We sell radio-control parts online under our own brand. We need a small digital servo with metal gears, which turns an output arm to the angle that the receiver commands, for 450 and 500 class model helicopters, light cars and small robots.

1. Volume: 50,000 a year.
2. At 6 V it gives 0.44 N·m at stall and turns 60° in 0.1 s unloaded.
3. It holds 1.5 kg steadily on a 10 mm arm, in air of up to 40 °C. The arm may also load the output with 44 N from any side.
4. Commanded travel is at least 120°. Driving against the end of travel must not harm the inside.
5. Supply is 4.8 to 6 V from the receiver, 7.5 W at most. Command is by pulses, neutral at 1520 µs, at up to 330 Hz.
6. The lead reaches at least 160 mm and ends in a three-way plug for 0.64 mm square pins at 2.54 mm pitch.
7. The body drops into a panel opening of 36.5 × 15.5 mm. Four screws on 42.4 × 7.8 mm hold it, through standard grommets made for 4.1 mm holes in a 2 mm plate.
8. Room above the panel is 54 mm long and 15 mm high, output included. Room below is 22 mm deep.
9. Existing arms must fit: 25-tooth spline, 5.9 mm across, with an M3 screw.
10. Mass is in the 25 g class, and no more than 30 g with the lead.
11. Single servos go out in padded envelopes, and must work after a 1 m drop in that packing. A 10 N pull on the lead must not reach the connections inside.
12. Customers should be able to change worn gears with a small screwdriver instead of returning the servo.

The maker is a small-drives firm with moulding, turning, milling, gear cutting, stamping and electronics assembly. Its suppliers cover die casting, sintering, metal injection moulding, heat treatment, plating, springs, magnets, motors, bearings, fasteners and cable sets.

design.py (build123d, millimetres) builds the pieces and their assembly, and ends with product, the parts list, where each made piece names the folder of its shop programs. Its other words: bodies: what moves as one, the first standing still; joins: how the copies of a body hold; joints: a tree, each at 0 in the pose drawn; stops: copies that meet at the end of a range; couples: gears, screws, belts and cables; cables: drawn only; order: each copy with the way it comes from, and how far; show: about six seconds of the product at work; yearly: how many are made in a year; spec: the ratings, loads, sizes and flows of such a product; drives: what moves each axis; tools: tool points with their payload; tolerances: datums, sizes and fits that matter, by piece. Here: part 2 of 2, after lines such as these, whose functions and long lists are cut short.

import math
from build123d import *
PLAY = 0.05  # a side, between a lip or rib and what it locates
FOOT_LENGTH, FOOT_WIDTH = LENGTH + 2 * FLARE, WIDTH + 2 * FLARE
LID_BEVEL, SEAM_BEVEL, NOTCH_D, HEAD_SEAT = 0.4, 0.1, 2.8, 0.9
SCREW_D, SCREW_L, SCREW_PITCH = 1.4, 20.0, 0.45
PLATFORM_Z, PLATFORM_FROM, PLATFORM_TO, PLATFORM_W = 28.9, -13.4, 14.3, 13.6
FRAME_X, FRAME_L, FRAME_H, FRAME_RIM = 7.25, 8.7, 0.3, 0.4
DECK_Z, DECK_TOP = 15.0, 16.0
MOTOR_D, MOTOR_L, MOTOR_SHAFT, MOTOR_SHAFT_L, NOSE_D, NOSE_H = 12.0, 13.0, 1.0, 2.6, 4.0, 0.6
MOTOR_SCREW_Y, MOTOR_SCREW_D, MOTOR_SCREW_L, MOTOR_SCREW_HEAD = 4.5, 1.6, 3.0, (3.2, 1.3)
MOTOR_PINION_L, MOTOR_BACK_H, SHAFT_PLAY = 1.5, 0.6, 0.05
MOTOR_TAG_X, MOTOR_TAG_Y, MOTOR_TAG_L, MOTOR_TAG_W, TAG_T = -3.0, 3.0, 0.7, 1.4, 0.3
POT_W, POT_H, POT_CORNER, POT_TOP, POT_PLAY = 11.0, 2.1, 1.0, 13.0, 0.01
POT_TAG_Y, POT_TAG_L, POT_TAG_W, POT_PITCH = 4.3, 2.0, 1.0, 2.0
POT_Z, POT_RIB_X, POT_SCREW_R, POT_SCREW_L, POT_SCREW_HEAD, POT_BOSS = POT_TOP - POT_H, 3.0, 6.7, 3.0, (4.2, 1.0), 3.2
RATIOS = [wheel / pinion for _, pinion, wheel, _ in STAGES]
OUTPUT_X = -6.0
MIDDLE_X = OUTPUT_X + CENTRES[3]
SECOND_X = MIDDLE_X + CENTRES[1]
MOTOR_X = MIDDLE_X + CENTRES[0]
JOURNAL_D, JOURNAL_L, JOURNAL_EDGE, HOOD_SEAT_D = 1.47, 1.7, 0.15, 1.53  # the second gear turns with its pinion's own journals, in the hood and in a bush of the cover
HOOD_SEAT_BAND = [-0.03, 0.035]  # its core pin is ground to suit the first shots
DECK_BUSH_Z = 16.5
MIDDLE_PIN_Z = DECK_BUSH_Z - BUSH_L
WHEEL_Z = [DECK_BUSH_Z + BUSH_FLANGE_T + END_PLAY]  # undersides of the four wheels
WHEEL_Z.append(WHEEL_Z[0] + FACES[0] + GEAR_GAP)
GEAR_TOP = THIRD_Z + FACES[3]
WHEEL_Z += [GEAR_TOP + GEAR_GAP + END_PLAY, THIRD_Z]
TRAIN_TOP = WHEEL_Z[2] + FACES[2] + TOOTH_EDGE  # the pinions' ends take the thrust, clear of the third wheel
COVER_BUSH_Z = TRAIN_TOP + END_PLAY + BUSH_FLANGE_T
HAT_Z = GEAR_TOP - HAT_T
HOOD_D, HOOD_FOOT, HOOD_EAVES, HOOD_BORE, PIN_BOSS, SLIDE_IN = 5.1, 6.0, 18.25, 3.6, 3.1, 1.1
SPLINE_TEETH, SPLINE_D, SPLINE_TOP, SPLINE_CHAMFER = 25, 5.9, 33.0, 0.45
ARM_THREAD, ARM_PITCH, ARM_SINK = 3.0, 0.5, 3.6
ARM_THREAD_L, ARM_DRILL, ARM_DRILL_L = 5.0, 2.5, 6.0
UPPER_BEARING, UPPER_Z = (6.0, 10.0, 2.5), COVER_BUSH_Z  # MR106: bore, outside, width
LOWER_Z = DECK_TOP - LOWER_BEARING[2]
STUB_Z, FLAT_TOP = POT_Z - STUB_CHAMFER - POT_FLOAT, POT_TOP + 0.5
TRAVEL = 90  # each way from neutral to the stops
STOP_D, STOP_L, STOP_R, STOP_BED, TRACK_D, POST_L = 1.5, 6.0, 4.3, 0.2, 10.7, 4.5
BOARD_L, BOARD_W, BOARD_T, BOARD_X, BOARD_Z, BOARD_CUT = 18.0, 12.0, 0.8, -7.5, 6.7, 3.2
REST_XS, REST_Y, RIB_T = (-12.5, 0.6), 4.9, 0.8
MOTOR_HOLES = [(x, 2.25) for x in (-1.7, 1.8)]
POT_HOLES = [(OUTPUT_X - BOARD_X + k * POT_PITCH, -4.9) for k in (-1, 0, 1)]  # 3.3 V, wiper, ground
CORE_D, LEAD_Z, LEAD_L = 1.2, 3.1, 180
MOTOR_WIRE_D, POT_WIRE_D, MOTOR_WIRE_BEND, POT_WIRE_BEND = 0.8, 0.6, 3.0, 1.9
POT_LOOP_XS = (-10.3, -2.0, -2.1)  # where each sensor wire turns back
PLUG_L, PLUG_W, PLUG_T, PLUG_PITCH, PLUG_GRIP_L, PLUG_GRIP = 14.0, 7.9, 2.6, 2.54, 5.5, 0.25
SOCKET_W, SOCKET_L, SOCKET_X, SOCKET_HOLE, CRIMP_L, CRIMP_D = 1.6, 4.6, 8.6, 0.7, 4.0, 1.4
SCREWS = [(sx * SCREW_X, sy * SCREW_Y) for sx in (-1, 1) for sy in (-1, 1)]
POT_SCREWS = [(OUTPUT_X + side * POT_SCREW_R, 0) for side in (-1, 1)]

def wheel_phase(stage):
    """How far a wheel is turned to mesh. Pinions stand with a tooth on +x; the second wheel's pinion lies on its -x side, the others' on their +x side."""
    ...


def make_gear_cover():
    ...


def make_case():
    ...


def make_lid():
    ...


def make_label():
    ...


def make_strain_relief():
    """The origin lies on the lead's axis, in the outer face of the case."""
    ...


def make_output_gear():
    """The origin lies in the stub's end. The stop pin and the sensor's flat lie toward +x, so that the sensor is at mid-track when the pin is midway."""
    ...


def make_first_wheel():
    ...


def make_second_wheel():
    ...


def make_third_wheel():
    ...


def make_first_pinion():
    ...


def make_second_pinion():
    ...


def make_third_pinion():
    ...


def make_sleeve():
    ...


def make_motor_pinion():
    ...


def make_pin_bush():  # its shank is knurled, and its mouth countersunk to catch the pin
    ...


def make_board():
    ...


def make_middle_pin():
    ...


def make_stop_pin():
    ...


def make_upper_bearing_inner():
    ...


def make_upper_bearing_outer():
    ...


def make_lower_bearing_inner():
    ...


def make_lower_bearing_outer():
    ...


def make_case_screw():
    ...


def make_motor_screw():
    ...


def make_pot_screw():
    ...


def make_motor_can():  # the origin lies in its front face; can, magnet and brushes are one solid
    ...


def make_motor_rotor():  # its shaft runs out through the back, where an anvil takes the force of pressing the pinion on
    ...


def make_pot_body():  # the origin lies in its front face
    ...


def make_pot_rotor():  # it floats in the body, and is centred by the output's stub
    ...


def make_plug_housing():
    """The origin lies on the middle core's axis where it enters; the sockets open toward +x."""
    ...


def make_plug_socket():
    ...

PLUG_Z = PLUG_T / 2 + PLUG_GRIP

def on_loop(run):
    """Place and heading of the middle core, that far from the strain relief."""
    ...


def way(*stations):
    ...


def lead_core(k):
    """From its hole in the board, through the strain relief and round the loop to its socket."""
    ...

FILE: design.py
def motor_wire(side):
    """From a tag along the lid to the middle of the board: the length lets the board turn over outside the case."""
    x, y = MOTOR_HOLES[side > 0]
    z, bend = DECK_Z - MOTOR_L - MOTOR_WIRE_D / 2 - PLAY, MOTOR_WIRE_BEND
    past, under = Vector(REST_XS[1], side * MOTOR_TAG_Y, z), Vector(BOARD_X + x, y, z)
    heading = (under - past).normalized()
    return way(((MOTOR_X + MOTOR_TAG_X - TAG_T / 2, past.Y, z), (-1, 0, 0)), (past + Vector(bend / 2, 0, 0), (-1, 0, 0)), (under - heading * bend, heading),
               (under + Vector(0, 0, bend), (0, 0, 1)), ((under.X, y, BOARD_Z), (0, 0, 1)))


def pot_wire(k):
    """From tag k (-1, 0, 1) round a loop to its hole: the spare length lets the board swing out of the case."""
    x, y, turn_x, r = OUTPUT_X + k * POT_PITCH, POT_HOLES[k + 1][1], POT_LOOP_XS[k + 1], POT_WIRE_BEND
    top, out = BOARD_Z + BOARD_T, k or 1
    z = top + r
    if k:
        near, far = POT_TAG_Y, y
        start = [((x + k * POT_TAG_W / 2, near, z), (k, 0, 0))]
    else:  # the middle wire leaves its tag's face, and turns inside its neighbour
        near, far = POT_TAG_Y - TAG_T / 2 - r, POT_TAG_Y - TAG_T / 2 - 3 * r
        start = [((x, near + r, z), (0, -1, 0)), ((x + r, near, z), (1, 0, 0))]
    half = (near - far) / 2
    loop = [((turn_x, near, z), (out, 0, 0)), ((turn_x + out * half, near - half, z), (0, -1, 0))]
    back = Vector(x - turn_x, y - far).normalized()
    return way(*start, *loop, (Vector(x, y, z) - back * r, back), ((x, y, top), (0, 0, -1)))


PLUG_AT = (*on_loop(LEAD_L)[:2], PLUG_Z)

if __name__ == "__main__":
    flip = Location((0, 0, 0), (180, 0, 0))
    output_at = lambda z: Location((OUTPUT_X, 0, z), (0, 0, wheel_phase(3)))
    case_screw, motor_screw, pot_screw, pin_bush, plug_socket = make_case_screw(), make_motor_screw(), make_pot_screw(), make_pin_bush(), make_plug_socket()
    assembly = Compound(children=[
        Location((0, 0, 0)) * make_case(),  # Case-1
        Location((0, 0, 0)) * make_gear_cover(),  # Gear cover-1
        Location((0, 0, 0)) * make_lid(),  # Lid-1
        *[Location((x, y, HEAD_SEAT)) * flip * case_screw for x, y in SCREWS],  # Case screw
        Location((FRAME_X, 0, PLATFORM_Z)) * make_label(),  # Label-1
        Location((-FOOT_LENGTH / 2, 0, LEAD_Z)) * make_strain_relief(),  # Strain relief-1
        output_at(STUB_Z) * make_output_gear(),  # Output gear-1
        Location((OUTPUT_X - STOP_R, 0, GEAR_TOP - STOP_L)) * make_stop_pin(),  # Stop pin-1
        Location((OUTPUT_X, 0, UPPER_Z)) * make_upper_bearing_inner(),  # Upper bearing inner-1
        Location((OUTPUT_X, 0, UPPER_Z)) * make_upper_bearing_outer(),  # Upper bearing outer-1
        Location((OUTPUT_X, 0, LOWER_Z)) * make_lower_bearing_inner(),  # Lower bearing inner-1
        Location((OUTPUT_X, 0, LOWER_Z)) * make_lower_bearing_outer(),  # Lower bearing outer-1
        Location((MIDDLE_X, 0, WHEEL_Z[0]), (0, 0, wheel_phase(0))) * make_first_wheel(),  # First wheel-1
        Location((MIDDLE_X, 0, WHEEL_Z[0])) * make_first_pinion(),  # First pinion-1
        Location((SECOND_X, 0, WHEEL_Z[1]), (0, 0, wheel_phase(1))) * make_second_wheel(),  # Second wheel-1
        Location((SECOND_X, 0, HAT_Z)) * make_second_pinion(),  # Second pinion-1
        Location((MIDDLE_X, 0, WHEEL_Z[2]), (0, 0, wheel_phase(2))) * make_third_wheel(),  # Third wheel-1
        Location((MIDDLE_X, 0, TRAIN_TOP)) * flip * make_third_pinion(),  # Third pinion-1
        Location((MIDDLE_X, 0, TRAIN_TOP)) * flip * make_sleeve(),  # Sleeve-1
        Location((MIDDLE_X, 0, MIDDLE_PIN_Z)) * make_middle_pin(),  # Middle pin-1
        Location((MIDDLE_X, 0, DECK_BUSH_Z)) * flip * pin_bush,  # Pin bush-1
        Location((MIDDLE_X, 0, COVER_BUSH_Z)) * pin_bush,  # Pin bush-2
        Location((SECOND_X, 0, COVER_BUSH_Z)) * pin_bush,  # Pin bush-3
        Location((MOTOR_X, 0, DECK_Z)) * make_motor_can(),  # Motor can-1
        Location((MOTOR_X, 0, DECK_Z)) * make_motor_rotor(),  # Motor rotor-1
        Location((MOTOR_X, 0, DECK_Z + MOTOR_SHAFT_L - MOTOR_PINION_L)) * make_motor_pinion(),  # Motor pinion-1
        *[Location((MOTOR_X, side * MOTOR_SCREW_Y, DECK_TOP)) * motor_screw for side in (-1, 1)],  # Motor screw
        Location((OUTPUT_X, 0, POT_TOP)) * make_pot_body(),  # Pot body-1
        output_at(POT_TOP) * make_pot_rotor(),  # Pot rotor-1
        *[Location((x, y, POT_Z)) * flip * pot_screw for x, y in POT_SCREWS],  # Pot screw
        Location((BOARD_X, 0, BOARD_Z)) * make_board(),  # Board-1
        Location(PLUG_AT) * make_plug_housing(),  # Plug housing-1
        *[Location(PLUG_AT) * Location((SOCKET_X, k * PLUG_PITCH, 0)) * plug_socket for k in (-1, 0, 1)],  # Plug socket
    ])

CASE_PLASTIC = {"material": "PA6-GF30", "finish": "#2b3034 plastic"}
WHEEL_METAL = {"material": "aluminium 7075-T6", "finish": "#6b6d6a anodised aluminium"}
PINION_STEEL = {"material": "alloy steel 42CrMo4", "finish": "steel"}  # heat treated as sold, 30 HRC, so that bore and journals stay true
MOTOR = "coreless DC motor 12 x 13, shaft 1, 6 V, 20500 rpm, 3.3 mN m and 1.2 A at stall"
POT = "servo potentiometer 11 x 11 x 2.1, 5k linear, 320 deg, hollow rotor with sprung D-hole 4 / 3.5"
UPPER = "ball bearing MR106 6 x 10 x 2.5"
LOWER = "ball bearing MR74 4 x 7 x 2"
PLUG = "servo plug JR pattern for supply and signal, 3 crimp sockets at 2.54 mm, 6 V 3 A"
ABOVE, BELOW = [0, 0, 1], [0, 0, -1]

def thread(male, d, pitch, length, x=0, y=0):
    return {"male": male, "d": d, "pitch": pitch, "from": [x, y, 0], "to": [x, y, -length]}


def hinge(name, x, z, **more):
    return {"name": name, "type": "hinge", "on": "case", "moves": name, "at": [x, 0, z], "axis": ABOVE, **more}


def put(copies, side=None, travel=12):
    return {"put": copies, "from": side, "travel": travel} if side else {"put": copies}


product = {
    "name": "Digital metal-gear servo, 25 g",
    "yearly": 50000,
    "pieces": {
        "Case": {"folder": "case", **CASE_PLASTIC},
        "Gear cover": {"folder": "gear_cover", **CASE_PLASTIC},
        "Lid": {"folder": "lid", **CASE_PLASTIC},
        "Label": {"folder": "label", "material": "PET", "finish": "#ee5a5a plastic"},
        "Strain relief": {"folder": "strain_relief", "material": "TPE", "finish": "black rubber"},
        # The output gear's teeth are hard anodised grey like the wheels'; its finish here is that of the bare spline
        "Output gear": {"folder": "output_gear", "material": "aluminium 7075-T6", "finish": "aluminium",
                        "threads": [{"male": False, "d": ARM_THREAD, "pitch": ARM_PITCH, "from": [0, 0, SPLINE_TOP - STUB_Z], "to": [0, 0, SPLINE_TOP - STUB_Z - ARM_THREAD_L]}]},
        "First wheel": {"folder": "first_wheel", **WHEEL_METAL},
        "Second wheel": {"folder": "second_wheel", **WHEEL_METAL},
        "Third wheel": {"folder": "third_wheel", **WHEEL_METAL},
        "First pinion": {"folder": "first_pinion", "material": "phosphor bronze", "finish": "bronze"},
        "Second pinion": {"folder": "second_pinion", **PINION_STEEL},
        "Third pinion": {"folder": "third_pinion", **PINION_STEEL},
        "Sleeve": {"folder": "sleeve", "material": "phosphor bronze", "finish": "bronze"},
        "Motor pinion": {"folder": "motor_pinion", "material": "brass C360", "finish": "brass"},
        "Pin bush": {"folder": "pin_bush", "material": "brass C360", "finish": "brass"},
        "Board": {"folder": "board", "material": "FR4", "finish": "green plastic"},
        "Stop pin": {"bought": "hardened dowel pin 1.5 x 6, ISO 8734", "material": "hardened steel", "finish": "steel", "grams": 0.08},
        "Middle pin": {"bought": "hardened and ground pin 1.5 h5 x 12, 60 HRC", "material": "hardened steel", "finish": "steel", "grams": 0.17},
        "Upper bearing inner": {"bought": UPPER, "material": "bearing steel", "finish": "steel", "grams": 0.2},
        "Upper bearing outer": {"bought": UPPER, "material": "bearing steel", "finish": "steel", "grams": 0.4},
        "Lower bearing inner": {"bought": LOWER, "material": "bearing steel", "finish": "steel", "grams": 0.1},
        "Lower bearing outer": {"bought": LOWER, "material": "bearing steel", "finish": "steel", "grams": 0.15},
        "Motor can": {"bought": MOTOR, "material": "steel, nickel plated", "finish": "nickel", "grams": 7.1,
                      "threads": [thread(False, MOTOR_SCREW_D, 0.35, MOTOR_SCREW_L, 0, side * MOTOR_SCREW_Y) for side in (-1, 1)]},
        "Motor rotor": {"bought": MOTOR, "material": "copper winding on a steel shaft", "finish": "copper", "grams": 0.9},
        "Pot body": {"bought": POT, "material": "PBT", "finish": "#2a6b45 plastic", "grams": 0.4},
        "Pot rotor": {"bought": POT, "material": "POM", "finish": "white plastic", "grams": 0.05},
        "Case screw": {"bought": "thread-forming screw for plastics 1.4 x 20, small pan head, cross recess", "material": "steel, nickel plated", "finish": "nickel", "grams": 0.26,
                       "threads": [thread(True, SCREW_D, -SCREW_PITCH, SCREW_L)]},
        "Pot screw": {"bought": "thread-forming screw for plastics 1.4 x 3, washer head, cross recess", "material": "steel, zinc plated", "finish": "zinc steel", "grams": 0.13,
                      "threads": [thread(True, SCREW_D, -SCREW_PITCH, POT_SCREW_L)]},
        "Motor screw": {"bought": "ISO7045 M1.6x3"},
        "Plug housing": {"bought": PLUG, "material": "PA66", "finish": "black plastic", "grams": 0.25},
        "Plug socket": {"bought": PLUG, "material": "phosphor bronze, gilt", "finish": "gold", "grams": 0.07},
    },
    "bodies": {
        "case": ["Case-1"],
        "output": ["Output gear-1", "Stop pin-1", "Pot rotor-1", "Upper bearing inner-1", "Lower bearing inner-1"],
        "third gear": ["Third wheel-1", "Third pinion-1", "Sleeve-1"],
        "second gear": ["Second wheel-1", "Second pinion-1"],
        "first gear": ["First wheel-1", "First pinion-1"],
        "rotor": ["Motor rotor-1", "Motor pinion-1"],
    },
    "joins": [
        ["First pinion-1", "First wheel-1", "press"],
        ["Second pinion-1", "Second wheel-1", "press"],
        ["Third pinion-1", "Third wheel-1", "press"],
        ["Sleeve-1", "Third pinion-1", "press"],
        ["Motor pinion-1", "Motor rotor-1", "press"],
        ["Stop pin-1", "Output gear-1", "press"],
        ["Lower bearing outer-1", "Case-1", "press"],
        ["Upper bearing outer-1", "Gear cover-1", "press"],
        ["Pin bush-1", "Case-1", "press"],
        ["Pin bush-2", "Gear cover-1", "press"],
        ["Pin bush-3", "Gear cover-1", "press"],
        *[[f"Motor screw-{n}", "Motor can-1", "glue"] for n in (1, 2)],  # thread lock
        ["Label-1", "Gear cover-1", "glue"],  # self-adhesive
    ],
    "joints": [
        hinge("output", OUTPUT_X, UPPER_Z, range=[-TRAVEL, TRAVEL]),
        hinge("third gear", MIDDLE_X, WHEEL_Z[2]),
        hinge("second gear", SECOND_X, HAT_Z),
        hinge("first gear", MIDDLE_X, WHEEL_Z[0]),
        hinge("rotor", MOTOR_X, DECK_Z),
    ],
    "stops": [{"joint": "output", "at": end, "between": ["Stop pin-1", "Case-1"]} for end in (-TRAVEL, TRAVEL)],
    "couples": [
        {"follows": "third gear", "drive": "output", "ratio": -RATIOS[3], "between": ["Third pinion-1", "Output gear-1"]},
        {"follows": "second gear", "drive": "third gear", "ratio": -RATIOS[2], "between": ["Second pinion-1", "Third wheel-1"]},
        {"follows": "first gear", "drive": "second gear", "ratio": -RATIOS[1], "between": ["First pinion-1", "Second wheel-1"]},
        {"follows": "rotor", "drive": "first gear", "ratio": -RATIOS[0], "between": ["Motor pinion-1", "First wheel-1"]},
    ],
    # At 6 V: 3.3 mN m x 202 x 0.68, less 3% lost in bridge and shunt, gives 0.44 N m at stall, a third of it steadily; 20500 rpm / 202 gives 600 degrees a second.
    "drives": [{"joint": "output", "by": ["Motor can-1", "Motor rotor-1"], "rated": 0.15, "peak": 0.44, "speed": 600, "brake": False}],
    # The payload acts on the user's arm, 10 from the axis; here the tool point is the spline's top
    "tools": [{"on": "Output gear-1", "at": [OUTPUT_X, 0, SPLINE_TOP], "payload_kg": 1.5}],
    # Supply: 4.8 to 6 V, 1.2 A at stall, from the receiver by the red and black cores (26 AWG) to J1; it feeds the bridge and the regulator U2.
    # Logic: 3.3 V, 15 mA, from U2; it feeds the potentiometer and the controller U1.
    # Command: pulses, neutral 1520 us, by the white core and R5 to U1.
    # Motor: 1.16 A at stall, from the bridge Q1 to Q4 (5 A) by two wires (28 AWG) from J2.
    # Drive: U1 holds one lower switch on and pulses the opposite upper one at 40 kHz, so that the ironless winding's current flows on between pulses, through the other lower switch's diode
    # At the target it shorts the motor through both lower switches; 5 us of dead time pass before a leg changes over
    # Overload: U1 reads the motor's current at the shunt R3, limits it to 1.2 A and sums its heating; after 2 s of stall it holds the current to 0.4 A until the winding has cooled
    # Potentiometer: three wires (32 AWG) from RV1's holes; its wiper goes to U1's converter.
    # U1's program and neutral are loaded at TP1, which faces the lid, once the gears are in; it slows the output and halts it 5 degrees off the stops
    # There is no brake, switch or fan: pulling the plug stops it.
    # The lead's three cores are bonded into one ribbon, and parted only at its ends; here they lie side by side
    "cables": [
        *[{"d": CORE_D, "finish": colour + " plastic", "through": lead_core(k)} for k, colour in ((-1, "white"), (0, "red"), (1, "black"))],
        *[{"d": MOTOR_WIRE_D, "finish": colour + " plastic", "through": motor_wire(side)} for side, colour in ((-1, "red"), (1, "black"))],
        *[{"d": POT_WIRE_D, "finish": colour + " plastic", "through": pot_wire(k)} for k, colour in ((-1, "red"), (0, "white"), (1, "black"))],
    ],
    "order": [
        put(["Case-1"]),
        put(["Pin bush-1"], ABOVE),
        put(["Lower bearing inner-1", "Lower bearing outer-1"], ABOVE),
        {"group": "motor", "steps": [put(["Motor can-1", "Motor rotor-1"]), put(["Motor pinion-1"], ABOVE)]},
        put(["@motor"], BELOW, 25),
        put(["Motor screw-1", "Motor screw-2"], ABOVE),
        # Potentiometer, board, strain relief and plug are soldered on the bench into one harness, and wired to the motor at the open rim; here they are put singly
        put(["Pot body-1", "Pot rotor-1"], BELOW, 25),
        put(["Pot screw-1", "Pot screw-2"], BELOW, 20),
        put(["Board-1"], BELOW),
        put(["Strain relief-1"], BELOW),
        put(["Plug housing-1", "Plug socket-1", "Plug socket-2", "Plug socket-3"], ABOVE),
        # Pin, journals and teeth are greased as they go in
        {"group": "first gear", "steps": [put(["First wheel-1"]), put(["First pinion-1"], ABOVE)]},
        {"put": ["@first gear"], "path": [[-SLIDE_IN, 0, 0], [0, 0, 12]]},
        put(["Middle pin-1"], ABOVE, 15),
        {"group": "second gear", "steps": [put(["Second wheel-1"]), put(["Second pinion-1"], ABOVE)]},
        put(["@second gear"], ABOVE),
        # The stop pin is pressed in until an anvil on the wheel's top stops it. The sensor's D-hole, seen through the bearing, is turned to face the lead.
        {"group": "output gear", "steps": [put(["Output gear-1"]), put(["Stop pin-1"], BELOW)]},
        put(["@output gear"], ABOVE, 20),
        {"group": "third gear", "steps": [put(["Third wheel-1"]), put(["Third pinion-1"], BELOW), put(["Sleeve-1"], ABOVE)]},
        put(["@third gear"], ABOVE, 15),
        {"group": "cover", "steps": [put(["Gear cover-1"]), put(["Pin bush-2", "Pin bush-3"], BELOW), put(["Upper bearing inner-1", "Upper bearing outer-1"], BELOW)]},
        put(["@cover"], ABOVE, 20),
        put(["Lid-1"], BELOW),
        put([f"Case screw-{n}" for n in (1, 2, 3, 4)], BELOW, 25),
        put(["Label-1"], ABOVE),
    ],
    "show": [
        {"move": {"output": 60}, "seconds": 1},
        {"move": {"output": -60}, "seconds": 1.5},
        {"move": {"output": TRAVEL - 5}, "seconds": 1.5},
        {"move": {"output": 5 - TRAVEL}, "seconds": 1.5},
        {"move": {"output": 0}, "seconds": 1},
    ],
    "tolerances": {"Case": {"features": [{"at": [SECOND_X, 0, HAT_Z - JOURNAL_L / 2], "size": HOOD_SEAT_BAND}]}},
    "spec": {
        "grams": 25.65,
        "size": [None, None, 32.4],
        "volts": 6,
        "watts": 7.5,
        "mates": [["Output gear-1", "M3"]],
        "loads": [{"joint": "output", "newton_metres": 0.44}, {"on": "Output gear-1", "newtons": 44, "way": [0, 1, 0], "at": [OUTPUT_X, 0, SPLINE_TOP - 1]}],
    },
}
